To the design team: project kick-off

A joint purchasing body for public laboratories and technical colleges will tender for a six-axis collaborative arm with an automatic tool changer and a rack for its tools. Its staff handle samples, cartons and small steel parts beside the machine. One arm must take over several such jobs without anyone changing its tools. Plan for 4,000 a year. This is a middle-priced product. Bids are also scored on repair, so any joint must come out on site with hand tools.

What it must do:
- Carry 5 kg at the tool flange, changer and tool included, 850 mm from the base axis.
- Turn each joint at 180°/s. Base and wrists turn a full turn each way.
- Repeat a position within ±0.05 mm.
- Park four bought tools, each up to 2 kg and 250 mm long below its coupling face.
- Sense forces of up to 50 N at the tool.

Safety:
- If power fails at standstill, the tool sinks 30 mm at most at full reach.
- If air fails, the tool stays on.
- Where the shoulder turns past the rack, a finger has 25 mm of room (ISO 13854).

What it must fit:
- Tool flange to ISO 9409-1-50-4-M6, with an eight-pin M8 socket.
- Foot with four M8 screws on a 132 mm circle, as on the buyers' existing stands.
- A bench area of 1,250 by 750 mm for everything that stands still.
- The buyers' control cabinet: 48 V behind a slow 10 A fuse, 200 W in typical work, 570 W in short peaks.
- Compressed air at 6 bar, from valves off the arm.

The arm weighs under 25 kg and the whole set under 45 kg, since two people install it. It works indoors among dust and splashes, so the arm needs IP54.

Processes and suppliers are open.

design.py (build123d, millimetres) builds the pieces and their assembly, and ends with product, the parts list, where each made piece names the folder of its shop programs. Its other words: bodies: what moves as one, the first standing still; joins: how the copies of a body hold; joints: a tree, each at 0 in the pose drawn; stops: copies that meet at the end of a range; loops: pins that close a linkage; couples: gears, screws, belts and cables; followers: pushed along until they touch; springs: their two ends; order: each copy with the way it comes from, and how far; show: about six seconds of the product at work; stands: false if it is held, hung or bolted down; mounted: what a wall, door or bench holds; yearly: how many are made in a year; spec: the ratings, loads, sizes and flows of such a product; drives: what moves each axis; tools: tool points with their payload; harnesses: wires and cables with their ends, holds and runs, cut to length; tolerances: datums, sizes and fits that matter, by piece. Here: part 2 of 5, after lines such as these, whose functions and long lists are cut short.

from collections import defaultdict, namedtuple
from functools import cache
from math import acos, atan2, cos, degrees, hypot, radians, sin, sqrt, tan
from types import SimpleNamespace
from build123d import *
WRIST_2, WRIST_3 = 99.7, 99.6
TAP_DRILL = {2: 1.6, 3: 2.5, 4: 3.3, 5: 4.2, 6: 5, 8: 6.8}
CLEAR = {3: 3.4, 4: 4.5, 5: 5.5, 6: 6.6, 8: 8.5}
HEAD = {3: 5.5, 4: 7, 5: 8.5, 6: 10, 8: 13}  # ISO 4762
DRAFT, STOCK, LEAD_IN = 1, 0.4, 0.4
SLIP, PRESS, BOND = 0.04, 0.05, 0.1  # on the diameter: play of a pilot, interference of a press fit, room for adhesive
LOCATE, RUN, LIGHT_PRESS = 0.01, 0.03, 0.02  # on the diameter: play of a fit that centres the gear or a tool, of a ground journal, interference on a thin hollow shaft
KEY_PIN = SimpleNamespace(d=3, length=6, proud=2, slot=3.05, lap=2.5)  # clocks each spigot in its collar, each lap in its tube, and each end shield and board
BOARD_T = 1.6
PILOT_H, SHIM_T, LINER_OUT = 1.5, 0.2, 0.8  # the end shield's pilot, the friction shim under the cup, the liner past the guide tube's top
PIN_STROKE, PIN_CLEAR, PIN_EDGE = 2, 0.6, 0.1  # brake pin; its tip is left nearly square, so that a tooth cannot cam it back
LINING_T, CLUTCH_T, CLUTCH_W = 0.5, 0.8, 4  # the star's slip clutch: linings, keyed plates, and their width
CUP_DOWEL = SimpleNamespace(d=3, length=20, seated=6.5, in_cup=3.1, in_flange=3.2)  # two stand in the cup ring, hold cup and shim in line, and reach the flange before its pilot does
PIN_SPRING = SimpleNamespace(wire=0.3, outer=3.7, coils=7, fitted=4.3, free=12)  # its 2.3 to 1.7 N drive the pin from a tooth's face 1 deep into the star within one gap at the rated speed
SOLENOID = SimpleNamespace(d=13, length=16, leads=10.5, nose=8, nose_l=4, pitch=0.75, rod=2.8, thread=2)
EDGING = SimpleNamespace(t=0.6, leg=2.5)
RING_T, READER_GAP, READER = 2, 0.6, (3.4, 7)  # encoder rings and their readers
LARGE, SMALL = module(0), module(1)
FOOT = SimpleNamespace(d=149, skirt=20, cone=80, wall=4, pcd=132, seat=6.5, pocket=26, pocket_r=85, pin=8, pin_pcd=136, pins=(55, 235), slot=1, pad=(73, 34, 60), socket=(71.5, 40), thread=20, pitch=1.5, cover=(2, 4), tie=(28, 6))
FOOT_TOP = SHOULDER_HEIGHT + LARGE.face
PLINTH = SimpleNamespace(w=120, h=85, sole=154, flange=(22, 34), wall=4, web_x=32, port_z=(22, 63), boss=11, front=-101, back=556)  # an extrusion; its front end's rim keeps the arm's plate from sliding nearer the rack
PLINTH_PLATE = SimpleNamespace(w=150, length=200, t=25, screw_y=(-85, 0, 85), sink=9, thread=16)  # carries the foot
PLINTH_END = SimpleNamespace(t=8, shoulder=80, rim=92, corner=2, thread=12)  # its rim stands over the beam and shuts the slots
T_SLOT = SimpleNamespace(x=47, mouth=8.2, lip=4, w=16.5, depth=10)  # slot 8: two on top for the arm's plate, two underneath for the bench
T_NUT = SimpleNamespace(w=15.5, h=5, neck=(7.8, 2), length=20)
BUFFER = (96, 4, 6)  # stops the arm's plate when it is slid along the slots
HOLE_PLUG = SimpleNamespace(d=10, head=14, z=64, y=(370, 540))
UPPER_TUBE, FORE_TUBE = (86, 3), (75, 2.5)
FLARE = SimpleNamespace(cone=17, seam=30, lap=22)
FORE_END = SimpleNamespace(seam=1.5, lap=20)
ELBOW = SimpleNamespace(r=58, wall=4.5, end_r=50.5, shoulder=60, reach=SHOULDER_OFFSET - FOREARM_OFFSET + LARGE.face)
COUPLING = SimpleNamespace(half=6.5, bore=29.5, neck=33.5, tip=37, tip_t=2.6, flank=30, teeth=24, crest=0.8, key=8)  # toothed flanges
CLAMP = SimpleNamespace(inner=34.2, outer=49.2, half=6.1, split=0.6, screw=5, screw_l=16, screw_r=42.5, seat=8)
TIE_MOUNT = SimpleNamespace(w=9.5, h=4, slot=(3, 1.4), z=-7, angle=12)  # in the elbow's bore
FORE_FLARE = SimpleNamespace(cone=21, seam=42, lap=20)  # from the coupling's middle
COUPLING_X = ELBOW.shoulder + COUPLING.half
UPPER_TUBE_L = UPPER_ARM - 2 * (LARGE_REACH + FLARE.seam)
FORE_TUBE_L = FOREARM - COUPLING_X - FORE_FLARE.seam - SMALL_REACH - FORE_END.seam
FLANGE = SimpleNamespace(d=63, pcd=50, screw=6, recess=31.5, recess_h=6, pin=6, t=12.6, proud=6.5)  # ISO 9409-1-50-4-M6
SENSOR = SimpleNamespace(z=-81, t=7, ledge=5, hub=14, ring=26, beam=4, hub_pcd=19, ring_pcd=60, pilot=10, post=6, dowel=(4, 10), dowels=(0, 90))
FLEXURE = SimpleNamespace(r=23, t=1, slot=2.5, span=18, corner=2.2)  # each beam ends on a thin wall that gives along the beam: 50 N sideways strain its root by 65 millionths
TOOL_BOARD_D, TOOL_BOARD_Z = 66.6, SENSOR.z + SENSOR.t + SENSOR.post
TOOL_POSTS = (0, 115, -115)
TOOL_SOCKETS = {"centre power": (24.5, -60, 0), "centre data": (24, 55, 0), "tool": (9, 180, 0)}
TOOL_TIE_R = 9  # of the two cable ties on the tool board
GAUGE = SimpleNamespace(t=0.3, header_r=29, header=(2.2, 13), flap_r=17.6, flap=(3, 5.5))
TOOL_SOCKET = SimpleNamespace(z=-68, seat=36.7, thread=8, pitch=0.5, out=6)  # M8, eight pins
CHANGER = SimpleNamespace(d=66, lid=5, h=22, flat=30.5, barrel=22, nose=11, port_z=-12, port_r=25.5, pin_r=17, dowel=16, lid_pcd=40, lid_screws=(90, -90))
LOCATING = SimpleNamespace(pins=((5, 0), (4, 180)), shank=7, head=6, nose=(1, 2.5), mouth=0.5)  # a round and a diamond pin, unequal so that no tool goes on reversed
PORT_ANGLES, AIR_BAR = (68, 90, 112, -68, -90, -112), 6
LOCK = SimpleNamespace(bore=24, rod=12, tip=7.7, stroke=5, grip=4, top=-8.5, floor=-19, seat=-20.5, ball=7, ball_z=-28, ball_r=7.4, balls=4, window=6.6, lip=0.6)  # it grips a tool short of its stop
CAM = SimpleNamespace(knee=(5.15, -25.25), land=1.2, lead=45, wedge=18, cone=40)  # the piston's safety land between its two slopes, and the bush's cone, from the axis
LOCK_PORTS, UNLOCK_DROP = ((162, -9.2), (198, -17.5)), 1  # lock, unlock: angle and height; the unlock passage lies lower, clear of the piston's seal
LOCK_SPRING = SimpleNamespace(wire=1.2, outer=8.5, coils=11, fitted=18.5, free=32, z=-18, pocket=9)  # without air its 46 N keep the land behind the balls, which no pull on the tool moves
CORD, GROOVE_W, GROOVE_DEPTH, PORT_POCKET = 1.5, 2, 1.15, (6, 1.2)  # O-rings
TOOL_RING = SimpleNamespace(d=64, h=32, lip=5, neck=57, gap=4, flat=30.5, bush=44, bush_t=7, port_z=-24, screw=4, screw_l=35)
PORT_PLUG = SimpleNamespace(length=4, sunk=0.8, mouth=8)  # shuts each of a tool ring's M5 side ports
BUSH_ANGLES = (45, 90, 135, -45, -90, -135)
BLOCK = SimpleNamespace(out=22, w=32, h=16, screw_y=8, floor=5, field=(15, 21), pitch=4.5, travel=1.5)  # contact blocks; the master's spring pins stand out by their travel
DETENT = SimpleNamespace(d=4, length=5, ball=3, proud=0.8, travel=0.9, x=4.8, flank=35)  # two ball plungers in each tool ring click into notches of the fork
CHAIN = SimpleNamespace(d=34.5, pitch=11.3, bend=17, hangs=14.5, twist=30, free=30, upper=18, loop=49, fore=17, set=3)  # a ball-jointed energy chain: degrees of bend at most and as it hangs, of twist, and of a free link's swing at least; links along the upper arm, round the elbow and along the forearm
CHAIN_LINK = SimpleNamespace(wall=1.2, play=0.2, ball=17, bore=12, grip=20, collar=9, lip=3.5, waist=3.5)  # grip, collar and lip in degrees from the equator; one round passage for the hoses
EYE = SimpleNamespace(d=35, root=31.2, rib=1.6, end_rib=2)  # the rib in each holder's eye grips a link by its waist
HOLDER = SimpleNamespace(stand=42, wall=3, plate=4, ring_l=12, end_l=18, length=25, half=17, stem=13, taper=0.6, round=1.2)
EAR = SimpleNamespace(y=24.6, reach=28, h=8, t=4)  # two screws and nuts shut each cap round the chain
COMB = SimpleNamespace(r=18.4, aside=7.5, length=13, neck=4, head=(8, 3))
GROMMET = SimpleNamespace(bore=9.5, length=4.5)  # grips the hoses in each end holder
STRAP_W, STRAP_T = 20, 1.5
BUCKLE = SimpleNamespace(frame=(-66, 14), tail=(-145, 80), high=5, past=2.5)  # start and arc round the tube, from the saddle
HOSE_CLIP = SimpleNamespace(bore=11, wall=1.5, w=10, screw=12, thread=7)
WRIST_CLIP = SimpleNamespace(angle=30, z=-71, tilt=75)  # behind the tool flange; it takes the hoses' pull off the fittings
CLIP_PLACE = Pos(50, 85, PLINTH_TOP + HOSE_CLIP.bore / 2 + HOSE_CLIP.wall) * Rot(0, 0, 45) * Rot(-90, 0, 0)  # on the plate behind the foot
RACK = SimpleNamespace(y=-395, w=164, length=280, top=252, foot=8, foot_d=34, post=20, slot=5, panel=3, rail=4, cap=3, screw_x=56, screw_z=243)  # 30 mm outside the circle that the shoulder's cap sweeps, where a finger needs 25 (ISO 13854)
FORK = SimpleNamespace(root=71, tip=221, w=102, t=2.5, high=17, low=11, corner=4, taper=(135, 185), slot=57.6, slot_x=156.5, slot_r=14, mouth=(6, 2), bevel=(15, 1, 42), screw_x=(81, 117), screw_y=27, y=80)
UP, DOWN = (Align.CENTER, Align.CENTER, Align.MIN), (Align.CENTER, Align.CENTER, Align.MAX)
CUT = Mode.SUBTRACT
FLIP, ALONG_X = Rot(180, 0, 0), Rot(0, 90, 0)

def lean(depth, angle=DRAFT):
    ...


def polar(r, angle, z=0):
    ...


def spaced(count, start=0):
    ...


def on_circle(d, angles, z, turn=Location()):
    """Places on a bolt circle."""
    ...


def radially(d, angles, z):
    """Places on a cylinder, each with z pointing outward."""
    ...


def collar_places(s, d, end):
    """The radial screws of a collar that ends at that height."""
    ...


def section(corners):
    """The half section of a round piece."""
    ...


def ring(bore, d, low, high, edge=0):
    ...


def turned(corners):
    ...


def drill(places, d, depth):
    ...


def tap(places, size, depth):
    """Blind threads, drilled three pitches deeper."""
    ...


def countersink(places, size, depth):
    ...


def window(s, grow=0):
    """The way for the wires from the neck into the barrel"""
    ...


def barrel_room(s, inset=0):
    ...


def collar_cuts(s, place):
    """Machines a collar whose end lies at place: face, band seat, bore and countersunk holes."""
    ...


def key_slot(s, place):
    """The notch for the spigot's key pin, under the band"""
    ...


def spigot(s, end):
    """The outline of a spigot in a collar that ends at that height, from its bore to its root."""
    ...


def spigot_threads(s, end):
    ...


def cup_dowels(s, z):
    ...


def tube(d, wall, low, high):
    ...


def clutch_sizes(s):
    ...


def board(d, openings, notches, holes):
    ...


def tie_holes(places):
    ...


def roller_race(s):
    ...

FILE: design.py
def make_roller_inner(s):
    r = s.roller_circle / 2
    with BuildPart() as race:
        revolve(section([(r, s.roller_z), *roller_race(s), (r, s.roller_top), (s.roller[0] / 2, s.roller_top, 0.5), (s.roller[0] / 2, s.roller_z, 0.5)]), Axis.Z)
        drill(on_circle(s.inner_pcd, spaced(s.cup_screws, 180 / s.cup_screws), s.roller_top), s.inner_screw[0], s.roller[2])
    return race.part


def make_circular_spline(s):
    with BuildPart() as spline:
        revolve(section(ring(1.002 * s.pitch_d, s.spline[0] - LOCATE, s.spline_z, s.spline_top, 0.4)), Axis.Z)
        drill(on_circle(s.spline_pcd, spaced(s.spline_screws, 30), s.spline_top), s.screw + 0.5, s.spline[1])
    return spline.part


def make_flexspline(s):
    r, t, low, boss, hole = 0.4965 * s.pitch_d, 0.012 * s.pitch_d, s.cup_z, s.cup_boss[0] / 2, s.cup_bore / 2
    with BuildPart() as cup:
        revolve(section([(hole, low), (boss, low), (boss, low + t / 2), (r - t / 2, low + t / 2, 3.5 * t), (r - t / 2, s.spline_z - t), (r, s.spline_z), (r, s.spline_top),
                         (r - 1.5 * t, s.spline_top), (r - 1.5 * t, low + 1.5 * t, 3 * t), (boss, low + 1.5 * t), (boss, low + s.cup_boss[1]), (hole, low + s.cup_boss[1])]), Axis.Z)
        drill(on_circle(s.cup_pcd, spaced(s.cup_screws), low + s.cup_boss[1]), s.screw + 0.5, s.cup_boss[1])
        drill(cup_dowels(s, low + s.cup_boss[1]), CUP_DOWEL.in_cup, s.cup_boss[1])
    return cup.part


def make_wave_generator(s):
    with BuildPart() as cam:
        revolve(section(ring(s.bearing[0] - 1, 0.95 * s.pitch_d, s.spline_z, s.spline_top, 0.15)), Axis.Z)
        for low in (s.spline_z, s.spline_top - 0.3 * s.spline[1]):  # between the races of its thin bearing
            revolve(section(ring(0.76 * s.pitch_d, 0.88 * s.pitch_d, low, low + 0.3 * s.spline[1])), Axis.Z, mode=CUT)
    return cam.part


def make_stator(s):
    with BuildPart() as stack:
        revolve(section(ring(s.stator[1], s.stator[0], s.stack_z, s.stack_top)), Axis.Z)
        with Locations(*on_circle(s.stator[1], spaced(18), s.stack_z)):
            Box(2.4, 1.2, s.stator[2], align=UP, mode=CUT)
    return stack.part


def make_windings(s):
    rim, tall = s.winding
    with BuildPart() as coils:
        for low in (s.stack_z - tall, s.stack_top):
            revolve(section(ring(s.stator[1] + 2.6, s.stator[0] - 2 * rim, low, low + tall, 0.2 * tall)), Axis.Z)
    return coils.part


def make_rotor(s):
    d = s.stator[1] - 1.2
    with BuildPart() as rotor:
        revolve(section(ring(s.rotor_bore, d, s.stack_z - s.overhang, s.stack_top + s.overhang, 0.3)), Axis.Z)
        with Locations(*on_circle(d, spaced(20), s.stack_z - s.overhang)):
            Box(3, 0.5, s.stator[2] + 2 * s.overhang, align=UP, mode=CUT)
    return rotor.part


def make_bearing_ring(s, outer):
    d, outside, width = s.bearing
    r, far = (d + 0.32 * (outside - d)) / 2 + 0.05 * outer, (outside if outer else d) / 2
    return turned([(r, 0), (r, 0.3 * width), (r + 0.2 * width, width / 2), (r, 0.7 * width), (r, width), (far, width, 0.25), (far, 0, 0.25)])


def make_lip_seal(s):
    shaft, r, width = s.bearing[0] / 2, s.seal[0] / 2, s.seal[1]
    return turned([(r, 0), (r, width, 0.3), (shaft + 0.8, width), (shaft, 1), (shaft, 0.4), (shaft + 0.7, 0.4), (shaft + 1.4, width - 1), (r - 1, width - 1), (r - 1, 0)])


def make_v_ring(s):
    """It grips the guide tube, and its lip runs on the wave generator's face, at z = 0: no grease gets up the hollow shaft."""
    r, (high, width) = s.guide[0] / 2 - 0.35, s.v_ring
    return turned([(r, -width), (r + 0.8 * high, -width), (r + 0.8 * high, -0.45 * width), (r + 1, -0.4 * width), (r + high + 0.8, -0.3), (r + high + 0.5, 0.1), (r, -0.33 * width)])


def make_edging(s):
    """A soft channel round the window's edge, where the wires twist."""
    with BuildPart() as edging:
        add(window(s, EDGING.leg))
        Cylinder(s.r, 2 * s.barrel_d, rotation=(0, 0, 180), mode=CUT)
        add([window(s), window(s, EDGING.leg) & barrel_room(s)])
        Cylinder(s.r + EDGING.t, 2 * s.barrel_d, rotation=(0, 0, 180), mode=Mode.INTERSECT)
        add([window(s, -EDGING.t), barrel_room(s, EDGING.t)], mode=CUT)
    return edging.part


def shim_sizes(s):
    return s.cup_bore + 0.2, s.cup_boss[0], SHIM_T


def make_friction_shim(s):
    bore_d, d, t = shim_sizes(s)
    with BuildPart() as shim:
        revolve(section(ring(bore_d, d, s.cup_z - t, s.cup_z)), Axis.Z)
        drill(on_circle(s.cup_pcd, spaced(s.cup_screws), s.cup_z), CLEAR[s.screw], t)
        drill(cup_dowels(s, s.cup_z), CUP_DOWEL.in_cup, t)
    return shim.part


def make_lining(s):
    return turned(ring(*clutch_sizes(s), 0, LINING_T))


def make_pin_bush(s):
    return turned(ring(s.pin[0] + 0.1, s.pin_bush[0], 0, s.pin_bush[1], 0.3))


def make_wave_washer(bore_d, d, wave):
    swing = (wave.fitted + 0.2 - wave.t) / 2
    rims = [Edge.make_spline([polar(across / 2, a, swing * (1 + sin(radians(wave.waves * a))) - 0.1) for a in spaced(12 * wave.waves)], periodic=True) for across in (bore_d, d)]
    return Solid.extrude(Face.make_surface_from_curves(*rims), (0, 0, wave.t))


def make_circlip(s):
    shaft, groove, t = s.circlip
    with BuildPart() as clip:
        with BuildSketch():
            with Locations((-0.4, 0)):
                Circle(shaft / 2 + 1.8)
            with Locations((groove / 2 + 2, 2.4), (groove / 2 + 2, -2.4)):
                Circle(2)
                Circle(0.9, mode=CUT)
            Circle(groove / 2, mode=CUT)
            Rectangle(shaft, 1.2, align=(Align.MIN, Align.CENTER), mode=CUT)
        extrude(amount=t)
    return clip.part


def make_solenoid():
    guide, core = SOLENOID.rod / 2 + 0.1, 3.1
    return turned([(guide, -SOLENOID.nose_l), (SOLENOID.nose / 2, -SOLENOID.nose_l, LEAD_IN), (SOLENOID.nose / 2, 0), (SOLENOID.d / 2, 0), (SOLENOID.d / 2, SOLENOID.length, 0.5),
                   (0, SOLENOID.length), (0, 9), (core, 9), (core, 3 - PIN_STROKE), (guide, 3 - PIN_STROKE)])


def make_plunger():
    """The brake pin is screwed tight against its shoulder."""
    shoulder, stud = -SOLENOID.nose_l - PIN_SPRING.fitted, SOLENOID.thread / 2
    return turned([(0, shoulder - 3), (stud, shoulder - 3, 0.2), (stud, shoulder), (SOLENOID.rod / 2, shoulder), (SOLENOID.rod / 2, 3), (3, 3), (3, 9), (0, 9)])


def make_encoder_ring(s, k):
    return turned(ring((s.bearing[0] - 1, s.guide_seat - LIGHT_PRESS)[k], s.encoder_d[k], s.ring_z[k], s.ring_z[k] + RING_T, 0.15))


def reader_radius(s, k):
    return s.encoder_d[k] / 2 - 1.2


def make_encoder_reader(s, k):
    with BuildPart() as reader:
        with Locations((reader_radius(s, k), 0, s.board_z)):
            Box(*READER, s.board_z - s.ring_z[k] - RING_T - READER_GAP, align=DOWN)
    return reader.part


# ================================================================ foot and plinth
def foot_body(inset):
    """The cast foot with its bolt pockets and socket pad, or, inset by the wall, its hollow"""
    s, low, top = LARGE, -STOCK, FOOT_TOP + STOCK
    r, shoulder = FOOT.d / 2 - inset, FOOT_TOP - s.collar_l + STOCK
    outside = [(s.neck_d / 2, shoulder), (s.collar_d / 2 + STOCK + 0.2, shoulder), (s.collar_d / 2 + STOCK, top)]
    inside = [(s.spigot_d / 2 - STOCK, shoulder), (s.spigot_d / 2 - STOCK - 0.2, top)]
    with BuildPart() as body:
        revolve(section([(0, low), (r, low), (r - lean(FOOT.skirt), FOOT.skirt), (s.neck_d / 2 + 0.2 - inset, FOOT.cone), *(inside if inset else outside), (0, top)]), Axis.Z)
        with BuildSketch(Plane.XY.offset(low)):
            RectangleRounded(FOOT.pad[0] - 1.4 * inset, FOOT.pad[1] - 2 * inset, 3, align=(Align.MIN, Align.CENTER))
        extrude(amount=FOOT.pad[2] - inset, taper=DRAFT)
        floor = low if inset else FOOT.seat
        with Locations(*on_circle(2 * FOOT.pocket_r, spaced(4, 45), floor)):
            Cone(FOOT.pocket + inset, FOOT.pocket + inset + lean(FOOT.cone - floor, 0.55), FOOT.cone - floor, align=UP, mode=CUT)
    return body.part


def make_foot():
    socket = [Pos(FOOT.socket[0], 0, FOOT.socket[1]) * ALONG_X]
    with BuildPart() as foot:
        add(foot_body(0))
        add(foot_body(FOOT.wall), mode=CUT)
        split(bisect_by=Plane.XY, keep=Keep.TOP)
        drill(on_circle(FOOT.pcd, spaced(4, 45), FOOT.seat), CLEAR[8], FOOT.seat)
        drill(on_circle(FOOT.pin_pcd, FOOT.pins[:1], FOOT.seat), FOOT.pin, FOOT.seat)
        with BuildSketch():  # the second dowel only clocks the foot, in a slot that points at the first
            with Locations(*on_circle(FOOT.pin_pcd, FOOT.pins[1:], 0)):
                SlotCenterToCenter(FOOT.slot, FOOT.pin)
        extrude(amount=FOOT.seat, mode=CUT)
        drill([socket[0] * FLIP], FOOT.thread + 6, 3)
        drill(socket, FOOT.thread, 8)
        collar_cuts(LARGE, Pos(0, 0, FOOT_TOP))
    return foot.part


def make_foot_cover():
    """Shuts the foot from below, bedded in sealant"""
    low, high = FOOT.cover
    with BuildPart() as cover:
        with BuildSketch() as outline:
            add(Pos(0, 0, -high) * foot_body(FOOT.wall).split(Plane.XY.offset(high), Keep.BOTTOM).faces().sort_by(Axis.Z)[-1])
            corners = [v for v in outline.vertices() if abs(hypot(v.X, v.Y) - FOOT.d / 2 + FOOT.wall) < 0.2 and abs(v.Y) > 1]
            fillet(corners, 1)
        extrude(amount=high - low)
    return cover.part


PLINTH_SCREWS = [(side * T_SLOT.x, y) for side in (-1, 1) for y in PLINTH_PLATE.screw_y]
PLINTH_PORTS = [(side * PLINTH.web_x, z) for side in (-1, 1) for z in PLINTH.port_z]
PLINTH_ENDS = [Pos(0, y, 0) * Rot(0, 0, turn) * Rot(90, 0, 0) for y, turn in ((PLINTH.front, 0), (PLINTH.back, 180))]
END_THREADS = [end * Pos(*at) for end in PLINTH_ENDS for at in PLINTH_PORTS]
SIDE_HOLES = [Pos(side * PLINTH.w / 2, y, HOLE_PLUG.z) * Rot(0, 90 * side, 0) for side in (-1, 1) for y in HOLE_PLUG.y]
CLIP_FOOT = Pos(HOSE_CLIP.screw, HOSE_CLIP.bore / 2 + HOSE_CLIP.wall, 0) * Rot(90, 0, 0)
CLIP_THREAD = [tuple((CLIP_PLACE * CLIP_FOOT).position)[:2]]
FOOT_BOLTS = [polar(FOOT.pcd / 2, a)[:2] for a in spaced(4, 45)]
FOOT_PINS = [polar(FOOT.pin_pcd / 2, a - 90)[:2] for a in FOOT.pins]


def plinth_profile():
    """Five chambers, four T-slots and four screw ports."""
    g, (toe, heel) = PLINTH, PLINTH.flange
    side, sole, floor = g.w / 2, g.sole / 2, T_SLOT.depth + g.wall
    with BuildSketch() as chambers:
        with Locations((0, g.h / 2)):
            Rectangle(2 * g.web_x - g.wall, g.h - 2 * g.wall)
            Rectangle(g.w - 2 * g.wall, g.h - 2 * floor)
            with GridLocations(2 * g.web_x, 0, 2, 1):
                Rectangle(g.wall, g.h, mode=CUT)
        with Locations(*PLINTH_PORTS):
            Circle(g.boss / 2, mode=CUT)
        mirror(Polygon((side, g.wall), (sole - g.wall, g.wall), (sole - g.wall, toe - g.wall / 2), (side, heel - g.wall - 1), align=None), Plane.YZ)
    with BuildSketch() as profile:
        Polygon((0, 0), (sole, 0), (sole, toe), (side, heel), (side, g.h), (0, g.h), align=None)
        mirror(about=Plane.YZ)
        fillet(profile.vertices().filter_by(lambda v: abs(v.X) > 1), 2)
        for face, inward in ((0, 1), (g.h, -1)):
            for width, start, end in ((T_SLOT.mouth, 0, T_SLOT.lip), (T_SLOT.w, T_SLOT.lip, T_SLOT.depth)):
                with Locations((0, face + inward * (start + end) / 2)), GridLocations(2 * T_SLOT.x, 0, 2, 1):
                    Rectangle(width, end - start, mode=CUT)
        fillet(profile.vertices().filter_by(lambda v: abs(abs(v.X) - T_SLOT.x) < T_SLOT.w / 2 + 0.1), 0.5)
        add(chambers.sketch, mode=CUT)
        with Locations(*PLINTH_PORTS):
            Circle(TAP_DRILL[5] / 2, mode=CUT)
    return profile.sketch


def make_plinth_beam():
    with BuildPart() as beam:
        extrude(PLINTH_ENDS[0] * plinth_profile(), PLINTH.back - PLINTH.front, dir=(0, 1, 0))
        drill(END_THREADS, 5, PLINTH_END.thread)
        drill(SIDE_HOLES, HOLE_PLUG.d, PLINTH.wall)
    return beam.part


def make_plinth_plate():
    g = PLINTH_PLATE
    with BuildPart() as plate:
        Box(g.w, g.length, g.t, align=DOWN)
        drill(PLINTH_SCREWS, CLEAR[6], g.t)
        drill(PLINTH_SCREWS, HEAD[6] + 1, g.sink)
        tap(FOOT_BOLTS, 8, g.thread)
        tap(CLIP_THREAD, 3, HOSE_CLIP.thread)
        drill(FOOT_PINS, FOOT.pin - LIGHT_PRESS, g.t)
    return plate.part


def plinth_end_outline():
    with BuildSketch() as outline:
        Rectangle(PLINTH.sole, PLINTH_END.shoulder, align=(Align.CENTER, Align.MIN))
        Rectangle(PLINTH.w, PLINTH_END.rim, align=(Align.CENTER, Align.MIN))
        fillet(outline.vertices(), PLINTH_END.corner)
        with Locations(*PLINTH_PORTS):
            Circle(3, mode=CUT)
    return outline.sketch


def make_plinth_end():
    return plate(plinth_end_outline(), PLINTH_END.t)


def make_buffer():
    with BuildPart() as strip:
        Box(*BUFFER, align=(Align.CENTER, Align.MAX, Align.MIN))
    return strip.part


def make_slot_nut():
    """It bears on the slot's lips at z = 0."""
    with BuildPart() as nut:
        Box(T_NUT.w, T_NUT.length, T_NUT.h, align=DOWN)
        Box(T_NUT.neck[0], T_NUT.length, T_NUT.neck[1], align=UP)
        drill([(0, 0, T_NUT.neck[1])], 6, T_NUT.h + T_NUT.neck[1])
    return nut.part


def make_hole_plug():
    r = (HOLE_PLUG.d + PRESS) / 2  # over its gripping ribs
    return turned([(0, -PLINTH.wall), (r, -PLINTH.wall, 0.5), (r, 0), (HOLE_PLUG.head / 2, 0), (HOLE_PLUG.head / 2, 2, 1.2), (0, 2)])


# ================================================================ tubes, elbow and the clamped coupling
def tube_outline(size, length, lap):
    """A tube whose ends are bored for the bonded laps."""
    r, inner = size[0] / 2, size[0] / 2 - size[1]
    return [(inner + 0.3, 0, 0.3), (r, 0), (r, length), (inner + 0.3, length, 0.3), (inner + 0.3, length - lap - 1), (inner, length - lap - 1.5), (inner, lap + 1.5), (inner + 0.3, lap + 1)]


def lap_radius(size):
    return size[0] / 2 - size[1] + 0.3 - BOND / 2


UPPER_TUBE_OUTLINE = tube_outline(UPPER_TUBE, UPPER_TUBE_L, FLARE.lap)
FORE_TUBE_OUTLINE = tube_outline(FORE_TUBE, FORE_TUBE_L, FORE_END.lap)
UPPER_LAP, FORE_LAP = lap_radius(UPPER_TUBE), lap_radius(FORE_TUBE)
UPPER_FLARE_OUTLINE = [*spigot(LARGE, 0), (LARGE.neck_d / 2, 0, 0.3), (LARGE.neck_d / 2, 3.5), (UPPER_TUBE[0] / 2, FLARE.cone, 2), (UPPER_TUBE[0] / 2, FLARE.seam), (UPPER_LAP, FLARE.seam),
                       (UPPER_LAP, FLARE.seam + FLARE.lap, 0.6), (UPPER_LAP - 3, FLARE.seam + FLARE.lap, 0.6), (UPPER_LAP - 3, FLARE.cone - 3), (LARGE.rim_bore / 2, 6)]
FORE_END_OUTLINE = [*spigot(SMALL, 0), (FORE_TUBE[0] / 2, 0), (FORE_TUBE[0] / 2, FORE_END.seam), (FORE_LAP, FORE_END.seam), (FORE_LAP, FORE_END.seam + FORE_END.lap, 0.6),
                    (FORE_LAP - 3, FORE_END.seam + FORE_END.lap, 0.6), (FORE_LAP - 3, 6), (SMALL.rim_bore / 2, 2)]
FORE_FLARE_OUTLINE = [(FORE_LAP - 3, -FORE_FLARE.seam - FORE_FLARE.lap, 0.6), (FORE_LAP, -FORE_FLARE.seam - FORE_FLARE.lap, 0.6), (FORE_LAP, -FORE_FLARE.seam), (FORE_TUBE[0] / 2, -FORE_FLARE.seam),
                      (FORE_TUBE[0] / 2, -FORE_FLARE.cone, 2), (ELBOW.end_r, -COUPLING.half - 3), (ELBOW.end_r, -COUPLING.half), (COUPLING.tip, -COUPLING.half), (COUPLING.tip, COUPLING.crest),
                      (COUPLING.bore, COUPLING.crest), (COUPLING.bore, -COUPLING.half - 2), (FORE_LAP - 3, -COUPLING.half - 5)]


def flank(r):
    """Half the thickness of the two toothed flanges at that radius."""
    return COUPLING.tip_t + lean(COUPLING.tip - r, COUPLING.flank)


COUPLING_GROOVE = [(COUPLING.tip, -COUPLING.half), (COUPLING.neck, -COUPLING.half), (COUPLING.neck, -flank(COUPLING.neck)), (COUPLING.tip, -COUPLING.tip_t)]
ROOT_SLOPE = lean(lean(1, 90 / COUPLING.teeth), COUPLING.flank)  # the gaps between the teeth run out at the coupling's centre
ELBOW_GAPS, FLARE_GAPS = spaced(COUPLING.teeth)[1:], spaced(COUPLING.teeth, 180 / COUPLING.teeth)  # one wide tooth fixes the forearm's turn
ELBOW_COUPLING = Pos(COUPLING_X, 0, 0) * ALONG_X


def tooth_gap():
    with BuildPart() as gap:
        for r in (COUPLING.bore - 2, COUPLING.tip + 1):
            with BuildSketch(Plane.YZ.offset(r)):
                half = 1.95 * r * ROOT_SLOPE / lean(1, COUPLING.flank)
                Polygon((0, -r * ROOT_SLOPE), (half, 0.95 * r * ROOT_SLOPE), (-half, 0.95 * r * ROOT_SLOPE), align=None)
        loft(ruled=True)
    return gap.part


def lap_key(size, angle, z):
    """The place of the pin that clocks a lap, on the tube's far side"""
    return radially(size[0], [angle], z)[0]


UPPER_KEY, FORE_END_KEY = lap_key(UPPER_TUBE, 180, FLARE.seam + KEY_PIN.lap), lap_key(FORE_TUBE, 0, FORE_END.seam + KEY_PIN.lap)
FORE_FLARE_KEY, LAP_KEY_DEPTH = lap_key(FORE_TUBE, 180, -FORE_FLARE.seam - KEY_PIN.lap), 10


def arm_tube(size, length, outline):
    """The notches at its two ends are milled in line, and set the axes parallel"""
    with BuildPart() as pipe:
        revolve(section(outline), Axis.Z)
        with BuildSketch(Plane.YZ):
            with Locations((0, 0), (0, length)):
                SlotCenterToCenter(2 * KEY_PIN.lap + 0.4, KEY_PIN.slot, rotation=90)
        extrude(amount=-size[0], mode=CUT)
    return pipe.part


def make_upper_tube():
    return arm_tube(UPPER_TUBE, UPPER_TUBE_L, UPPER_TUBE_OUTLINE)


def make_forearm_tube():
    return arm_tube(FORE_TUBE, FORE_TUBE_L, FORE_TUBE_OUTLINE)


def tube_end(s, outline, key):
    with BuildPart() as end:
        revolve(section(outline), Axis.Z)
        spigot_threads(s, 0)
        drill([key], KEY_PIN.d - LIGHT_PRESS, LAP_KEY_DEPTH)
    return end.part


def make_upper_flare():
    return tube_end(LARGE, UPPER_FLARE_OUTLINE, UPPER_KEY)


def make_forearm_end():
    return tube_end(SMALL, FORE_END_OUTLINE, FORE_END_KEY)


def make_forearm_flare():
    with BuildPart() as flare:
        revolve(section(FORE_FLARE_OUTLINE), Axis.Z)
        revolve(section(COUPLING_GROOVE), Axis.Z, mode=CUT)
        with Locations(*on_circle(0, FLARE_GAPS, 0)):
            add(tooth_gap(), mode=CUT)
        with Locations((COUPLING.neck, 0, -1)):  # room for the wide tooth
            Box(12, COUPLING.key, 3, align=UP, mode=CUT)
        drill([FORE_FLARE_KEY], KEY_PIN.d - LIGHT_PRESS, LAP_KEY_DEPTH)
    return flare.part


@cache
def elbow_body(inset):
    """The cast elbow piece, or, inset by the wall, its sand core with the prints."""
    s, r, stock = LARGE, ELBOW.r - inset, 1
    shoulder, past = ELBOW.reach - s.collar_l + stock, 25 if inset else stock
    collar = s.spigot_d / 2 - stock if inset else s.collar_d / 2 + stock
    stub = COUPLING.bore - stock if inset else COUPLING.tip + stock
    face, end = ELBOW.shoulder + (-inset if inset else stock), COUPLING_X + COUPLING.crest + past
    with BuildPart() as body:
        with BuildSketch(Plane.XZ.rotated((0, 0, 180))):
            with BuildLine():
                CenterArc((0, 0), r, -90, 90)
                Polyline((r, 0), (r, shoulder - inset - 0.1), (collar, shoulder), (collar, ELBOW.reach + past), (0, ELBOW.reach + past + lean(collar, 3)), (0, -r))
            make_face()
        revolve(axis=Axis.Z)
        with BuildSketch(Plane.XZ):
            with BuildLine():
                Polyline((7, 0), (7, r - 0.8), (face - 0.6, ELBOW.end_r - inset), (face, stub), (end, stub), (end + lean(stub, 3), 0), close=True)
            make_face()
        revolve(axis=Axis.X)
    return body.part


def make_elbow_piece():
    with BuildPart() as elbow:
        add(elbow_body(0))
        add(elbow_body(ELBOW.wall), mode=CUT)
        collar_cuts(LARGE, Pos(0, 0, ELBOW.reach))
        with Locations(ELBOW_COUPLING):
            add(turned([(0, -13), (COUPLING.bore, -13), (COUPLING.bore, COUPLING.crest), (COUPLING.tip, COUPLING.crest), *COUPLING_GROOVE[:0:-1], (ELBOW.r, -COUPLING.half), (ELBOW.r, 4), (0, 4)]), mode=CUT)
            with Locations(*on_circle(0, ELBOW_GAPS, 0)):
                add(tooth_gap(), mode=CUT)
    return elbow.part


def make_tie_mount():
    """Its back is bedded on the coupling's bore."""
    with BuildPart() as mount:
        with Locations((COUPLING.bore, 0, 0)):
            Box(2 * TIE_MOUNT.h, TIE_MOUNT.w, TIE_MOUNT.w)
        with Locations((COUPLING.bore - TIE_MOUNT.h + 1.7, 0, 0)):
            Box(TIE_MOUNT.slot[1], TIE_MOUNT.w, TIE_MOUNT.slot[0], mode=CUT)
        Cylinder(COUPLING.bore, TIE_MOUNT.w, mode=Mode.INTERSECT)
    return mount.part


def make_flat_tie_mount():
    with BuildPart() as mount:
        Box(TIE_MOUNT.w, TIE_MOUNT.w, TIE_MOUNT.h, align=UP)
        with Locations((0, 0, TIE_MOUNT.h - 1.7)):
            Box(TIE_MOUNT.slot[0], TIE_MOUNT.w, TIE_MOUNT.slot[1], mode=CUT)
    return mount.part

CLAMP_OUTLINE = ring(2 * CLAMP.inner, 2 * CLAMP.outer, -CLAMP.half, CLAMP.half, 0.3)
CLAMP_GROOVE = [(CLAMP.inner, -flank(CLAMP.inner)), (COUPLING.tip + 0.4, -flank(COUPLING.tip + 0.4)), (COUPLING.tip + 0.4, flank(COUPLING.tip + 0.4)), (CLAMP.inner, flank(CLAMP.inner))]
CLAMP_HEAD = Pos(CLAMP.screw_r, CLAMP.seat, 0) * Rot(-90, 0, 0)


def make_half_clamp():
    with BuildPart() as clamp:
        revolve(section(CLAMP_OUTLINE), Axis.Z)
        revolve(section(CLAMP_GROOVE), Axis.Z, mode=CUT)
        split(bisect_by=Plane.XZ.offset(-CLAMP.split), keep=Keep.BOTTOM)
        drill([CLAMP_HEAD], CLEAR[CLAMP.screw], CLAMP.seat)
        with BuildSketch(Plane(CLAMP_HEAD)):
            SlotCenterPoint((5, 0), (0, 0), HEAD[CLAMP.screw] + 0.5)
        extrude(amount=CLAMP.outer, mode=CUT)
        tap([Pos(-CLAMP.screw_r, CLAMP.split, 0) * Rot(90, 0, 0)], CLAMP.screw, 9)
    return clamp.part


# ================================================================ tool flange with its force-torque sensor
SENSOR_TOP, FLANGE_BACK, SHELL_END = SENSOR.z + SENSOR.t, FLANGE.t - WRIST_3, FLANGE.proud - WRIST_3
SENSOR_HOUSING_OUTLINE = [(FLANGE.d / 2 + 0.5, SHELL_END, 0.6), (SMALL.neck_d / 2, SHELL_END, 1.5), (SMALL.neck_d / 2, SMALL.face - SMALL.collar_l), (SMALL.collar_d / 2, SMALL.face - SMALL.collar_l),
                          (SMALL.collar_d / 2, SMALL.face), (SMALL.spigot_d / 2, SMALL.face, 0.3), (SMALL.spigot_d / 2, SENSOR.z), (SENSOR.ring, SENSOR.z),
                          (SENSOR.ring, SENSOR.z - SENSOR.ledge), (FLANGE.d / 2 + 0.5, SENSOR.z - SENSOR.ledge)]
TOOL_FLANGE_OUTLINE = [(0, FLANGE.recess_h - WRIST_3), (FLANGE.recess / 2, FLANGE.recess_h - WRIST_3), (FLANGE.recess / 2, -WRIST_3, 0.5), (FLANGE.d / 2, -WRIST_3, 0.5), (FLANGE.d / 2, FLANGE_BACK, 0.5),
                       (SENSOR.hub, FLANGE_BACK), (SENSOR.hub, SENSOR.z), ((SENSOR.pilot - SLIP) / 2, SENSOR.z), ((SENSOR.pilot - SLIP) / 2, SENSOR.z + 3, 0.5), (0, SENSOR.z + 3)]
FLANGE_GROOVE = (FLANGE.d - 1.4, FLANGE.d, FLANGE_BACK - 4, FLANGE_BACK - 4 + GROOVE_W)
SENSOR_OUTLINE = ring(SENSOR.pilot, SMALL.spigot_d - SLIP, SENSOR.z, SENSOR_TOP, 0.5)
FLEXURE_SLOT_R = FLEXURE.r + FLEXURE.t + FLEXURE.slot / 2
TOOL_SOCKET_PLACE = radially(2 * TOOL_SOCKET.seat, [180], TOOL_SOCKET.z)[0]
CLIP_SEAT = radially(SMALL.neck_d, [WRIST_CLIP.angle], WRIST_CLIP.z)[0]
TOOL_BOARD_NOTCHES = [(25, 14, 180)]
TOOL_TIE_PLACES = {kind: on_circle(2 * TOOL_TIE_R, [TOOL_SOCKETS[f"centre {kind}"][1]], 0)[0] for kind in ("power", "data")}
TOOL_BOARD_OPENINGS = tie_holes(TOOL_TIE_PLACES.values())


def make_sensor_housing():
    with BuildPart() as shell:
        revolve(section(SENSOR_HOUSING_OUTLINE), Axis.Z)
        countersink(collar_places(SMALL, SMALL.collar_d, SMALL.face), SMALL.screw, 5)
        key_slot(SMALL, Pos(0, 0, SMALL.face))
        drill(on_circle(SENSOR.ring_pcd, spaced(4, 45), SENSOR.z), 3, SENSOR.ledge)
        drill([TOOL_SOCKET_PLACE * FLIP], 12, 2)
        drill([TOOL_SOCKET_PLACE], TOOL_SOCKET.thread, 5)
        drill([CLIP_SEAT], 3, 5)
    return shell.part


def make_tool_flange():
    with BuildPart() as flange:
        revolve(section(TOOL_FLANGE_OUTLINE), Axis.Z)
        revolve(section(ring(*FLANGE_GROOVE)), Axis.Z, mode=CUT)
        drill(on_circle(FLANGE.pcd, spaced(4, 45), FLANGE_BACK), FLANGE.screw, FLANGE.t)
        drill(on_circle(FLANGE.pcd, [180], -WRIST_3, FLIP), FLANGE.pin, 7)
        tap(on_circle(SENSOR.hub_pcd, spaced(4, 45), SENSOR.z), 4, 8.2)
        drill(on_circle(SENSOR.hub_pcd, SENSOR.dowels, SENSOR.z), SENSOR.dowel[0] - LIGHT_PRESS, SENSOR.dowel[1] / 2)  # two dowels carry the wrist's torque
    return flange.part


def make_sensor_body():
    """A hub on four beams, which flexures join to a ring"""
    with BuildPart() as sensor:
        revolve(section(SENSOR_OUTLINE), Axis.Z)
        with BuildSketch(Plane.XY.offset(SENSOR.z)) as windows:
            Circle(SENSOR.ring)
            Rectangle(2 * FLEXURE.r, 2 * FLEXURE.r, mode=Mode.INTERSECT)
            Circle(SENSOR.hub, mode=CUT)
            for turn in (0, 90):
                Rectangle(3 * SENSOR.ring, SENSOR.beam, rotation=turn, mode=CUT)
            fillet(windows.vertices(), FLEXURE.corner)
            with PolarLocations(FLEXURE_SLOT_R, 4):
                SlotCenterToCenter(FLEXURE.span, FLEXURE.slot, rotation=90)
        extrude(amount=SENSOR.t, mode=CUT)
        drill(on_circle(SENSOR.ring_pcd, spaced(4, 45), SENSOR_TOP), CLEAR[3], SENSOR.t)
        drill(on_circle(SENSOR.hub_pcd, spaced(4, 45), SENSOR_TOP), CLEAR[4], SENSOR.t)
        drill(on_circle(SENSOR.hub_pcd, SENSOR.dowels, SENSOR_TOP), SENSOR.dowel[0], SENSOR.t)
        drill(on_circle(2 * SMALL.post_r, TOOL_POSTS, SENSOR_TOP), 3, SENSOR.t)
    return sensor.part


def make_tool_board():
    return board(TOOL_BOARD_D, TOOL_BOARD_OPENINGS, TOOL_BOARD_NOTCHES, on_circle(2 * SMALL.post_r, TOOL_POSTS, BOARD_T))


def make_gauge_foil():
    """Each beam has, at its root, a half bridge on its top (Fz, Mx, My) and one on the flaps over its two flanks (Fx, Fy, Mz). A loose tail leads to the header on the rim."""
    with BuildPart() as foil:
        for turn in (0, 90):
            Box(2 * FLEXURE.r, SENSOR.beam - 0.6, GAUGE.t, rotation=(0, 0, turn), align=UP)
        Box(SENSOR.beam - 0.6, GAUGE.header_r, GAUGE.t, align=(Align.CENTER, Align.MIN, Align.MIN))
        with Locations(*on_circle(2 * GAUGE.flap_r, spaced(4), GAUGE.t)):
            Box(GAUGE.flap[0], SENSOR.beam + 2 * GAUGE.t, GAUGE.flap[1] + GAUGE.t, align=DOWN)
        with Locations(*on_circle(2 * GAUGE.flap_r, spaced(4), 0)):
            Box(GAUGE.flap[0], SENSOR.beam, GAUGE.flap[1], align=DOWN, mode=CUT)
        with Locations(*on_circle(2 * GAUGE.header_r, [90], 0)):
            Box(*GAUGE.header, SENSOR.post, align=UP)
    return foil.part


def make_panel_socket(thread, rear, nose, out, pins):
    with BuildPart() as socket:
        revolve(section([(0, -rear), (thread / 2, -rear, 0.3), (thread / 2, 0), (thread / 2 + 1.5, 0), (thread / 2 + 1.5, 2, 0.3), (nose / 2, 2), (nose / 2, out, 0.3), (0, out)]), Axis.Z)
        middle = [Pos(0, 0, out)] if pins > 4 else []
        drill(on_circle(0.55 * nose, spaced(pins - len(middle)), out) + middle, 0.12 * nose, 3)
    return socket.part


def make_angle_plug():
    """An M8 plug: its nut lies along z, its cable leaves along +x."""
    with BuildPart() as plug:
        revolve(section([(4, 0), (5, 0, 0.3), (5, 8), (4.5, 8), (4.5, 21, 1.5), (0, 21), (0, 3.5), (4, 3.5)]), Axis.Z)
        with Locations(Pos(0, 0, 15.5) * ALONG_X):
            Cone(4.2, 3, 12, align=UP)
    return plug.part


# ================================================================ tool changer
CHANGER_BODY_OUTLINE = [((CHANGER.barrel + SLIP) / 2, -CHANGER.h), (CHANGER.d / 2, -CHANGER.h, 0.8), (CHANGER.d / 2, -CHANGER.lid, 0.5), (LOCK.bore / 2, -CHANGER.lid, 0.5),
                        (LOCK.bore / 2, LOCK.seat), ((CHANGER.barrel + SLIP) / 2, LOCK.seat)]
SPRING_SEAT, POCKET_R = LOCK_SPRING.z + LOCK_SPRING.fitted, LOCK_SPRING.pocket / 2
CHANGER_LID_OUTLINE = [(0, SPRING_SEAT), (POCKET_R, SPRING_SEAT), (POCKET_R, LOCK.top, 0.3), ((LOCK.bore - 2 * SLIP) / 2, LOCK.top, 0.3), ((LOCK.bore - 2 * SLIP) / 2, -CHANGER.lid), (FLANGE.d / 2, -CHANGER.lid, 0.3),
                       (FLANGE.d / 2, 0, 0.3), ((FLANGE.recess - SLIP) / 2, 0), ((FLANGE.recess - SLIP) / 2, 4, 0.5), (0, 4)]
BARREL_END = -CHANGER.h - CHANGER.nose
BARREL_OUTLINE = [(LOCK.rod / 2, BARREL_END), (CHANGER.barrel / 2, BARREL_END, 1), (CHANGER.barrel / 2, LOCK.seat), ((LOCK.bore - SLIP) / 2, LOCK.seat, 0.2),
                  ((LOCK.bore - SLIP) / 2, LOCK.floor), (LOCK.rod / 2, LOCK.floor, 0.2)]
PISTON_R, ROD_R, PISTON_STOP = (LOCK.bore - 2 * SLIP) / 2, (LOCK.rod - 2 * SLIP) / 2, LOCK.floor + LOCK.stroke
CAM_START = (LOCK.tip / 2, CAM.knee[1] - lean(CAM.knee[0] - LOCK.tip / 2, 90 - CAM.lead))
LAND_END = (CAM.knee[0], CAM.knee[1] + CAM.land)
CAM_END = (ROD_R, LAND_END[1] + lean(ROD_R - LAND_END[0], 90 - CAM.wedge))
GRIP_R = LAND_END[0] + lean(LOCK.ball_z + LOCK.grip - LAND_END[1], CAM.wedge) + LOCK.ball / 2 / cos(radians(CAM.wedge))  # of the balls, with a tool drawn up tight
PISTON_OUTLINE = [(0, BARREL_END + LOCK.grip), (LOCK.tip / 2, BARREL_END + LOCK.grip, 0.5), CAM_START, CAM.knee, LAND_END, CAM_END, (ROD_R, PISTON_STOP), (8, PISTON_STOP),
                  (8.7, PISTON_STOP + 0.7), (PISTON_R, PISTON_STOP + 0.7, 0.3), (PISTON_R, LOCK.top - 0.8, 0.3), (8.8, LOCK.top - 0.8), (8, LOCK.top),
                  (POCKET_R, LOCK.top, 0.3), (POCKET_R, LOCK_SPRING.z), (0, LOCK_SPRING.z)]


def seal_groove(d, top):
    return d - 2 * GROOVE_DEPTH, d, top - GROOVE_W, top


PORT_SEAT, FED_PORTS = CHANGER.d - 1.4, (90, 112)  # two ports feed the grippers, four are spare
LID_GROOVE, PISTON_GROOVE, ROD_GROOVE = seal_groove(LOCK.bore, -CHANGER.lid - 0.5), seal_groove(LOCK.bore, LOCK.top - 1.8), seal_groove(LOCK.rod + 2 * GROOVE_DEPTH, LOCK.floor - 0.7)
LOCK_PASSAGES = [radially(PORT_SEAT, [angle], z - drop)[0] for (angle, z), drop in zip(LOCK_PORTS, (0, UNLOCK_DROP))]
LID_SCREWS, LID_SINK = on_circle(CHANGER.lid_pcd, CHANGER.lid_screws, 0), 3.2  # they keep the changer together off the arm
TOOL_RING_OUTLINE = [(13, -TOOL_RING.h, 0.5), (TOOL_RING.d / 2, -TOOL_RING.h, 0.5), (TOOL_RING.d / 2, 0, 0.5), (TOOL_RING.bush / 2, 0, 0.3), (TOOL_RING.bush / 2, -TOOL_RING.bush_t), (13, -TOOL_RING.bush_t)]
BUSH_R, BUSH_RELIEF = CHANGER.barrel / 2 + 0.05, 13
BUSH_CONE = [(r, LOCK.ball_z + CHANGER.h + lean(GRIP_R + LOCK.ball / 2 / cos(radians(CAM.cone)) - r, 90 - CAM.cone)) for r in (BUSH_R, BUSH_RELIEF)]  # the balls lock under it
BUSH_OUTLINE = [(BUSH_RELIEF, -TOOL_RING.bush_t), ((TOOL_RING.bush - SLIP) / 2, -TOOL_RING.bush_t, 0.5), ((TOOL_RING.bush - SLIP) / 2, 0, 0.3), (BUSH_R, 0, 1), *BUSH_CONE]
DETENTS = [Pos(DETENT.x, side * TOOL_RING.neck / 2, -TOOL_RING.lip - FORK.t / 2) * Rot(-90 * side, 0, 0) for side in (1, -1)]
RING_PORTS = radially(TOOL_RING.d, PORT_ANGLES, TOOL_RING.port_z)
SPARE_PORTS, FITTING_ANGLES = [a for a in PORT_ANGLES if a not in FED_PORTS], [*FED_PORTS, *(a for a, _ in LOCK_PORTS)]


def block_screws(x, z):
    return [Pos(x, side * BLOCK.screw_y, z) * ALONG_X for side in (-1, 1)]


def block_seat(flat, z):
    """The flat and the two threads for a contact block."""
    with Locations((flat, 0, z)):
        Box(10, CHANGER.d, CHANGER.d, align=(Align.MIN, Align.CENTER, Align.CENTER), mode=CUT)
    tap(block_screws(flat, z), 3, 6)


def make_changer_body():
    locks = [radially(PORT_SEAT, [angle], z)[0] for angle, z in LOCK_PORTS]
    ports = radially(PORT_SEAT, PORT_ANGLES, CHANGER.port_z)
    with BuildPart() as body:
        revolve(section(CHANGER_BODY_OUTLINE), Axis.Z)
        bolts = on_circle(FLANGE.pcd, spaced(4, 45), -CHANGER.h, FLIP)
        drill(bolts, CLEAR[6], CHANGER.h)
        drill(bolts, HEAD[6] + 0.5, 7)
        for d, angle in LOCATING.pins:
            drill(on_circle(2 * CHANGER.pin_r, [angle], -CHANGER.h, FLIP), d - LIGHT_PRESS, LOCATING.shank)
        drill(on_circle(FLANGE.pcd, [180], -CHANGER.lid), FLANGE.pin - LIGHT_PRESS, CHANGER.dowel - 2 * CHANGER.lid)  # the flange's dowel passes the lid and clocks the body
        tap([place * Pos(0, 0, -CHANGER.lid) for place in LID_SCREWS], 3, 7)
        passages = on_circle(2 * CHANGER.port_r, PORT_ANGLES, -CHANGER.h, FLIP)
        drill(passages, 3, CHANGER.h + CHANGER.port_z)
        drill(passages, *PORT_POCKET)
        with Locations(*on_circle(PORT_SEAT, FITTING_ANGLES, 0)):  # flats for the fittings
            Box(2, 20, CHANGER.d, align=(Align.MIN, Align.CENTER, Align.CENTER), mode=CUT)
        drill([place * Pos(0, 0, 1) for place in locks + ports], 5, 5.8)
        drill(locks + ports, TAP_DRILL[5], 7.5)
        drill(LOCK_PASSAGES, 2, (PORT_SEAT - LOCK.bore) / 2 + 1)
        block_seat(CHANGER.flat, BLOCK.h / 2 - CHANGER.h)
    return body.part


def make_changer_lid():
    with BuildPart() as lid:
        revolve(section(CHANGER_LID_OUTLINE), Axis.Z)
        revolve(section(ring(*LID_GROOVE)), Axis.Z, mode=CUT)
        drill(on_circle(FLANGE.pcd, spaced(4, 45), 0), CLEAR[6], CHANGER.lid)
        drill(on_circle(FLANGE.pcd, [180], 0), FLANGE.pin + 0.1, CHANGER.lid)
        drill(LID_SCREWS, CLEAR[3], CHANGER.lid)
        drill(LID_SCREWS, HEAD[3] + 0.5, LID_SINK)
    return lid.part


def make_lock_barrel():
    with BuildPart() as barrel:
        revolve(section(BARREL_OUTLINE), Axis.Z)
        revolve(section(ring(*ROD_GROOVE)), Axis.Z, mode=CUT)
        drill(radially(CHANGER.barrel, spaced(LOCK.balls), LOCK.ball_z), LOCK.window, 2)
        drill(radially(CHANGER.barrel - 2 * LOCK.lip, spaced(LOCK.balls), LOCK.ball_z), LOCK.ball + 0.1, 6)  # undercut behind a lip, which keeps the ball in
    return barrel.part


def make_lock_piston():
    with BuildPart() as piston:
        revolve(section(PISTON_OUTLINE), Axis.Z)
        revolve(section(ring(*PISTON_GROOVE)), Axis.Z, mode=CUT)
    return piston.part


def make_locating_pin(d, diamond):
    """Its head points down from z = 0. The diamond pin bears only across the line to the round one."""
    r, (taper, nose) = (d - LOCATE) / 2, LOCATING.nose
    with BuildPart() as pin:
        revolve(section([(0, -LOCATING.head), (r - taper, -LOCATING.head), (r, nose - LOCATING.head), (r, 0), (d / 2, 0), (d / 2, LOCATING.shank, 0.3), (0, LOCATING.shank)]), Axis.Z)
        if diamond:
            with Locations(*on_circle(0.75 * d, (30, 150, -30, -150), 0)):
                Box(d, 2 * d, LOCATING.head, align=(Align.MIN, Align.CENTER, Align.MAX), mode=CUT)
    return pin.part


def make_detent_sleeve():
    r, seat = DETENT.ball / 2 + 0.05, DETENT.ball / 2 - DETENT.travel
    mouth, floor = sqrt((DETENT.ball / 2) ** 2 - seat ** 2), -DETENT.ball
    return turned([(0, -DETENT.length), (DETENT.d / 2, -DETENT.length, 0.3), (DETENT.d / 2, 0), (mouth, 0), (r, -seat / 2), (r, floor), (0, floor)])


def make_lock_spring():
    return tube(LOCK_SPRING.outer, LOCK_SPRING.wire, 0, LOCK_SPRING.fitted)


def make_tool_ring():
    with BuildPart() as body:
        revolve(section(TOOL_RING_OUTLINE), Axis.Z)
        with Locations(*on_circle(TOOL_RING.neck, (90, -90), -TOOL_RING.lip)):  # slots for the fork
            Box(10, TOOL_RING.d, TOOL_RING.gap, align=(Align.MIN, Align.CENTER, Align.MAX), mode=CUT)
        drill(on_circle(2 * CHANGER.pin_r, BUSH_ANGLES, 0), CLEAR[TOOL_RING.screw], TOOL_RING.h)
        drill(on_circle(2 * CHANGER.port_r, FED_PORTS, 0), 3, TOOL_RING.h)
        drill(on_circle(2 * CHANGER.port_r, FED_PORTS, -TOOL_RING.h, FLIP), *PORT_POCKET)
        drill(on_circle(2 * CHANGER.port_r, SPARE_PORTS, 0), 3, -TOOL_RING.port_z)
        tap(RING_PORTS, 5, 6)
        with Locations(*RING_PORTS):
            add(turned([(0, -PORT_PLUG.mouth / 2), (PORT_PLUG.mouth / 2 + 1, 1), (0, 1)]), mode=CUT)
        drill([place * Pos(0, 0, DETENT.length) for place in DETENTS], DETENT.d - LIGHT_PRESS, 2 * DETENT.length)
        block_seat(TOOL_RING.flat, -BLOCK.h / 2 - 3)
    return body.part


def make_lock_bush():
    screws = on_circle(2 * CHANGER.pin_r, BUSH_ANGLES, 0)
    with BuildPart() as bush:
        revolve(section(BUSH_OUTLINE), Axis.Z)
        drill(screws, CLEAR[TOOL_RING.screw], TOOL_RING.bush_t)
        drill(screws, HEAD[TOOL_RING.screw] + 0.5, TOOL_RING.screw + 0.2)
        for d, angle in LOCATING.pins:
            with Locations(polar(CHANGER.pin_r, angle)):
                add(turned([(0, 0), (d / 2 + LOCATING.mouth, 0), (d / 2, -LOCATING.mouth), (d / 2, -TOOL_RING.bush_t), (0, -TOOL_RING.bush_t)]), mode=CUT)
    return bush.part


def make_contact_block(screw_z, travel=0):
    """Its contacts look up from z = 0; it is screwed to a flat at x = 0."""
    with BuildPart() as block:
        Box(BLOCK.out, BLOCK.w, BLOCK.h, align=(Align.MIN, Align.CENTER, Align.MAX))
        fillet(block.edges().filter_by(Axis.Z).group_by(Axis.X)[-1], 1.5)
        with Locations((BLOCK.out / 2, 0, 0)):
            Box(*BLOCK.field, 1 + travel, align=DOWN, mode=CUT)
        drill(block_screws(BLOCK.out, screw_z), CLEAR[3], BLOCK.out)
        drill(block_screws(BLOCK.out, screw_z), HEAD[3] + 0.5, BLOCK.out - BLOCK.floor)
    return block.part


def make_contact_insert():
    with BuildPart() as insert:
        with Locations((BLOCK.out / 2, 0, -0.8)):
            Box(*BLOCK.field, 0.6, align=UP)
            with GridLocations(BLOCK.pitch, BLOCK.pitch, 3, 4):
                Cylinder(1.4, 0.6, align=UP, mode=CUT)
    return insert.part


def make_contact_pads():
    with BuildPart() as pads:
        with Locations((BLOCK.out / 2, 0, -1)):
            Box(*BLOCK.field, 0.2, align=UP)  # their carrier
            with GridLocations(BLOCK.pitch, BLOCK.pitch, 3, 4):
                Cylinder(1.4, 1, align=UP)
    return pads.part


def make_contact_pins():
    with BuildPart() as pins:
        with Locations((BLOCK.out / 2, 0, -1)):
            Box(*(side - 0.2 for side in BLOCK.field), 0.2, align=UP)
            with GridLocations(BLOCK.pitch, BLOCK.pitch, 3, 4):
                add(turned([(0, 0), (1.3, 0), (1.3, 1 + BLOCK.travel, 0.7), (0, 1 + BLOCK.travel)]))
    return pins.part


def make_air_elbow():
    """It seats on z = 0; the hose goes in from +x."""
    with BuildPart() as elbow:
        revolve(section([(0, -4), (2.5, -4, LEAD_IN), (2.5, 0), (3.5, 0), (3.5, 4), (5, 4), (5, 17, 1.5), (0, 17)]), Axis.Z)
        with BuildSketch():
            RegularPolygon(4, 6, major_radius=False)
        extrude(amount=4)
        with Locations(Pos(0, 0, 12) * ALONG_X):
            Cylinder(4.8, 16.3, align=UP)
            Cylinder(3.8, 18.5, align=UP)
        drill([Pos(18.5, 0, 12) * ALONG_X], 2.5, 20)
        drill([Pos(0, 0, 12)], 2.4, 16)
    return elbow.part


# ================================================================ dress pack
SADDLE_R = UPPER_TUBE[0] / 2
EYE_X, EYE_R = SADDLE_R + HOLDER.stand, EYE.d / 2
BRIDGE_X = SADDLE_R + HOLDER.wall + STRAP_T + 1.5  # the strap passes between saddle and bridge


def eye_length(end):
    return HOLDER.end_l if end else HOLDER.ring_l


def rib_height(end):
    return HOLDER.end_l - EYE.end_rib if end else HOLDER.ring_l / 2


def ear_screws(x):
    return [Pos(x, side * EAR.y, EAR.h / 2) * ALONG_X for side in (-1, 1)]


def comb_core():
    return turned([(0, 0), (COMB.r, 0), (COMB.r + lean(COMB.length), -COMB.length), (0, -COMB.length)])


def half_comb():
    """Four T-headed prongs for cable ties."""
    with BuildPart() as comb:
        for turn, sides in ((0, (-1, 1)), (90, (-1,)), (-90, (1,))):
            with BuildSketch(Plane.YZ.rotated((0, 0, turn))):
                with Locations(*[(side * COMB.aside, -COMB.length) for side in sides]):
                    Rectangle(COMB.neck, COMB.length, align=(Align.CENTER, Align.MIN))
                    Rectangle(*COMB.head, align=(Align.CENTER, Align.MIN))
            extrude(amount=2 * COMB.r)
        Cylinder(COMB.r + HOLDER.wall, COMB.length, align=DOWN, mode=Mode.INTERSECT)
        add(comb_core(), mode=CUT)
    return comb.part


def half_eye(end):
    """The half toward +x of a clamp round the chain."""
    length, z, outer = eye_length(end), rib_height(end), EYE_R + HOLDER.wall + 1
    with BuildPart() as half:
        revolve(section([(EYE_R + lean(z, HOLDER.taper), 0), (outer + 0.2, 0), (outer, length), (EYE_R + 0.1, length), (EYE_R, z + EYE.rib / 2),
                         (EYE.root / 2, z + 0.5), (EYE.root / 2, z - 0.5), (EYE_R, z - EYE.rib / 2)]), Axis.Z)
        with BuildSketch():
            with Locations(*[(0, side * (EYE_R + 1 + EAR.reach) / 2) for side in (-1, 1)]):
                Rectangle(EAR.t, EAR.reach - EYE_R - 1, align=(Align.MIN, Align.CENTER))
        extrude(amount=EAR.h, taper=HOLDER.taper)
        with BuildSketch():
            Rectangle(EAR.reach, 3 * EAR.reach, align=(Align.MIN, Align.CENTER))
        extrude(amount=length, taper=HOLDER.taper, mode=Mode.INTERSECT)
        if end:
            add(half_comb())
    return half.part


def holder_cap(end):
    with BuildPart() as lid:
        add(half_eye(end))
        drill(ear_screws(EAR.t + 1), CLEAR[3], EAR.t + 1)
    return lid.part


def make_mid_holder_cap():
    return holder_cap(False)


def make_end_holder_cap():
    return holder_cap(True)


def make_chain_link():
    """Its hollow ball and its collar are centred on the origin. One pitch on, its socket holds the next link's ball, and its hood laps that link's collar."""
    c, hood = CHAIN_LINK, CHAIN.d / 2
    ball, socket, lining, collar = c.ball / 2, (c.ball + c.play) / 2, hood - c.wall, hood - c.wall - c.play
    neck, web = c.grip + CHAIN.bend, -c.collar - CHAIN.bend
    near = lambda r, angle: Vector(polar(r, angle))
    far = lambda r, angle: near(r, angle) + Vector(0, CHAIN.pitch)
    waist = near(collar, 90 - degrees(acos((collar ** 2 + CHAIN.pitch ** 2 - hood ** 2) / (2 * collar * CHAIN.pitch))))
    mouth = far(socket, -degrees(acos(c.bore / 2 / socket)))
    with BuildPart() as link:
        with BuildSketch(Plane.XZ):
            with BuildLine():
                RadiusArc(near(ball, -c.grip), near(ball, neck), -ball)
                Polyline(near(ball, neck), near(socket + c.wall + c.play, neck), near(collar - c.wall, c.collar), near(collar - c.wall, -c.collar), near(collar, -c.collar))
                RadiusArc(near(collar, -c.collar), waist, -collar)
                RadiusArc(waist, far(hood, -c.lip), -hood)
                Line(far(hood, -c.lip), far(lining, -c.lip))
                RadiusArc(far(lining, -c.lip), far(lining, web), lining)
                Line(far(lining, web), far(socket + c.wall, web))
                RadiusArc(far(socket + c.wall, web), far(socket + c.wall, c.grip), -socket - c.wall)
                Line(far(socket + c.wall, c.grip), far(socket, c.grip))
                RadiusArc(far(socket, c.grip), mouth, socket)
                Polyline(mouth, (c.bore / 2, near(ball, -c.grip).Y), near(ball, -c.grip))
            make_face()
        revolve(axis=Axis.Z)
    return link.part


def make_hose_grommet():
    return turned(ring(GROMMET.bore, EYE.d + 0.8, 0, GROMMET.length, 0.5))


def holder_wall(x0, x1, half, high, aside=(0,)):
    """Walls that stand on a holder's parting face."""
    with BuildSketch() as outline:
        with Locations(*[(x0, y) for y in aside]):
            Rectangle(x1 - x0, 2 * half, align=(Align.MIN, Align.CENTER))
    extrude(outline.sketch, high, taper=HOLDER.taper)


def holder_moulding(end):
    """A saddle round the tube's axis, a bridge over the strap, two stepped ribs, and half an eye that stands square to the tube. An end holder's eye has a comb for cable ties."""
    w, taper, reach = HOLDER.wall, HOLDER.taper, EYE_X - 9
    slim, ribs = lean(HOLDER.length, taper), [side * (HOLDER.stem - w / 2) for side in (-1, 1)]
    with BuildPart() as piece:
        holder_wall(SADDLE_R + 0.5, reach, HOLDER.stem, HOLDER.plate)
        holder_wall(BRIDGE_X, BRIDGE_X + w, HOLDER.half, HOLDER.length)
        holder_wall(BRIDGE_X + 1, reach, w / 2, HOLDER.ring_l - 1, ribs)
        holder_wall(BRIDGE_X + 1, BRIDGE_X + 11, w / 2, HOLDER.length - 3, ribs)
        roots = [edge for edge in piece.edges() if edge.is_interior and edge.length > 2 * w and edge.center().X > BRIDGE_X + 1]
        fillet(roots, HOLDER.round)
        with Locations(Pos(EYE_X, 0, 0) * Rot(0, 0, 180)):
            Cylinder(EYE_R + 1, HOLDER.length, align=UP, mode=CUT)
            add(half_eye(end))
        revolve(section([(SADDLE_R, 0), (SADDLE_R + w, 0), (SADDLE_R + w - slim, HOLDER.length), (SADDLE_R + slim, HOLDER.length)]), Axis.Z)
        with BuildSketch():  # of that ring only the saddle stays
            Circle(SADDLE_R + w + 1)
            Rectangle(EYE_X, 2 * HOLDER.half, align=(Align.MIN, Align.CENTER), mode=CUT)
        extrude(amount=HOLDER.length, taper=-taper, mode=CUT)
    return piece.part


def holder(end):
    with BuildPart() as piece:
        add(holder_moulding(end))
        drill(ear_screws(EYE_X), CLEAR[3], EAR.t + 1)
    return piece.part


def make_end_holder():
    return holder(True)


def make_mid_holder():
    return holder(False)


def make_hose_clip():
    """A P-clip: the hoses run along z, and its foot lies toward +y."""
    r, foot = HOSE_CLIP.bore / 2 + HOSE_CLIP.wall, 2 * HOSE_CLIP.wall
    with BuildPart() as clip:
        Cylinder(r, HOSE_CLIP.w)
        with Locations((0, r, 0)):
            Box(HOSE_CLIP.screw + 5, foot, HOSE_CLIP.w, align=(Align.MIN, Align.MAX, Align.CENTER))
        Cylinder(HOSE_CLIP.bore / 2, HOSE_CLIP.w, mode=CUT)
        drill([CLIP_FOOT * FLIP], CLEAR[3], foot)
    return clip.part


def make_strap(d):
    """Webbing round a tube and over the saddle on it. Its end is turned back through a buckle."""
    shift = d / 2 - SADDLE_R
    with BuildPart() as strap:
        with BuildSketch():
            for out, mode in ((STRAP_T, Mode.ADD), (0, CUT)):
                r, over = d / 2 + out, SADDLE_R + HOLDER.wall + out
                y = (HOLDER.half + 0.5) * over / (over - out)
                x = shift + sqrt(over ** 2 - y ** 2)
                leaves = degrees(atan2(y, x) + acos(r / hypot(x, y)))
                with BuildLine():
                    ThreePointArc((x, -y), (shift + over, 0), (x, y))
                    Line((x, y), polar(r, leaves))
                    ThreePointArc(polar(r, leaves), (-r, 0), polar(r, -leaves))
                    Line(polar(r, -leaves), (x, -y))
                make_face(mode=mode)
        extrude(amount=STRAP_W)
        for (start, arc), high, past in ((BUCKLE.tail, 2 * STRAP_T, 0), (BUCKLE.frame, BUCKLE.high, BUCKLE.past)):
            revolve(Rot(0, 0, start) * section(ring(d + STRAP_T, d + 2 * high, -past, STRAP_W + past)), Axis.Z, arc)
    return strap.part


# ================================================================ rack
POST_HALF = RACK.post / 2
PANEL_OUT = POST_HALF - RACK.rail  # a panel's outer face, from the posts' centres
SLOT_IN, SLOT_OUT, SLOT_FLOOR = PANEL_OUT - RACK.panel - BOND, PANEL_OUT + BOND, RACK.slot - POST_HALF
POST_OUTLINE = [(-POST_HALF, -POST_HALF), (SLOT_IN, -POST_HALF), (SLOT_IN, SLOT_FLOOR), (SLOT_OUT, SLOT_FLOOR), (SLOT_OUT, -POST_HALF), (POST_HALF, -POST_HALF), (POST_HALF, POST_HALF),
                (-POST_HALF, POST_HALF), (-POST_HALF, SLOT_OUT), (SLOT_FLOOR, SLOT_OUT), (SLOT_FLOOR, SLOT_IN), (-POST_HALF, SLOT_IN)]
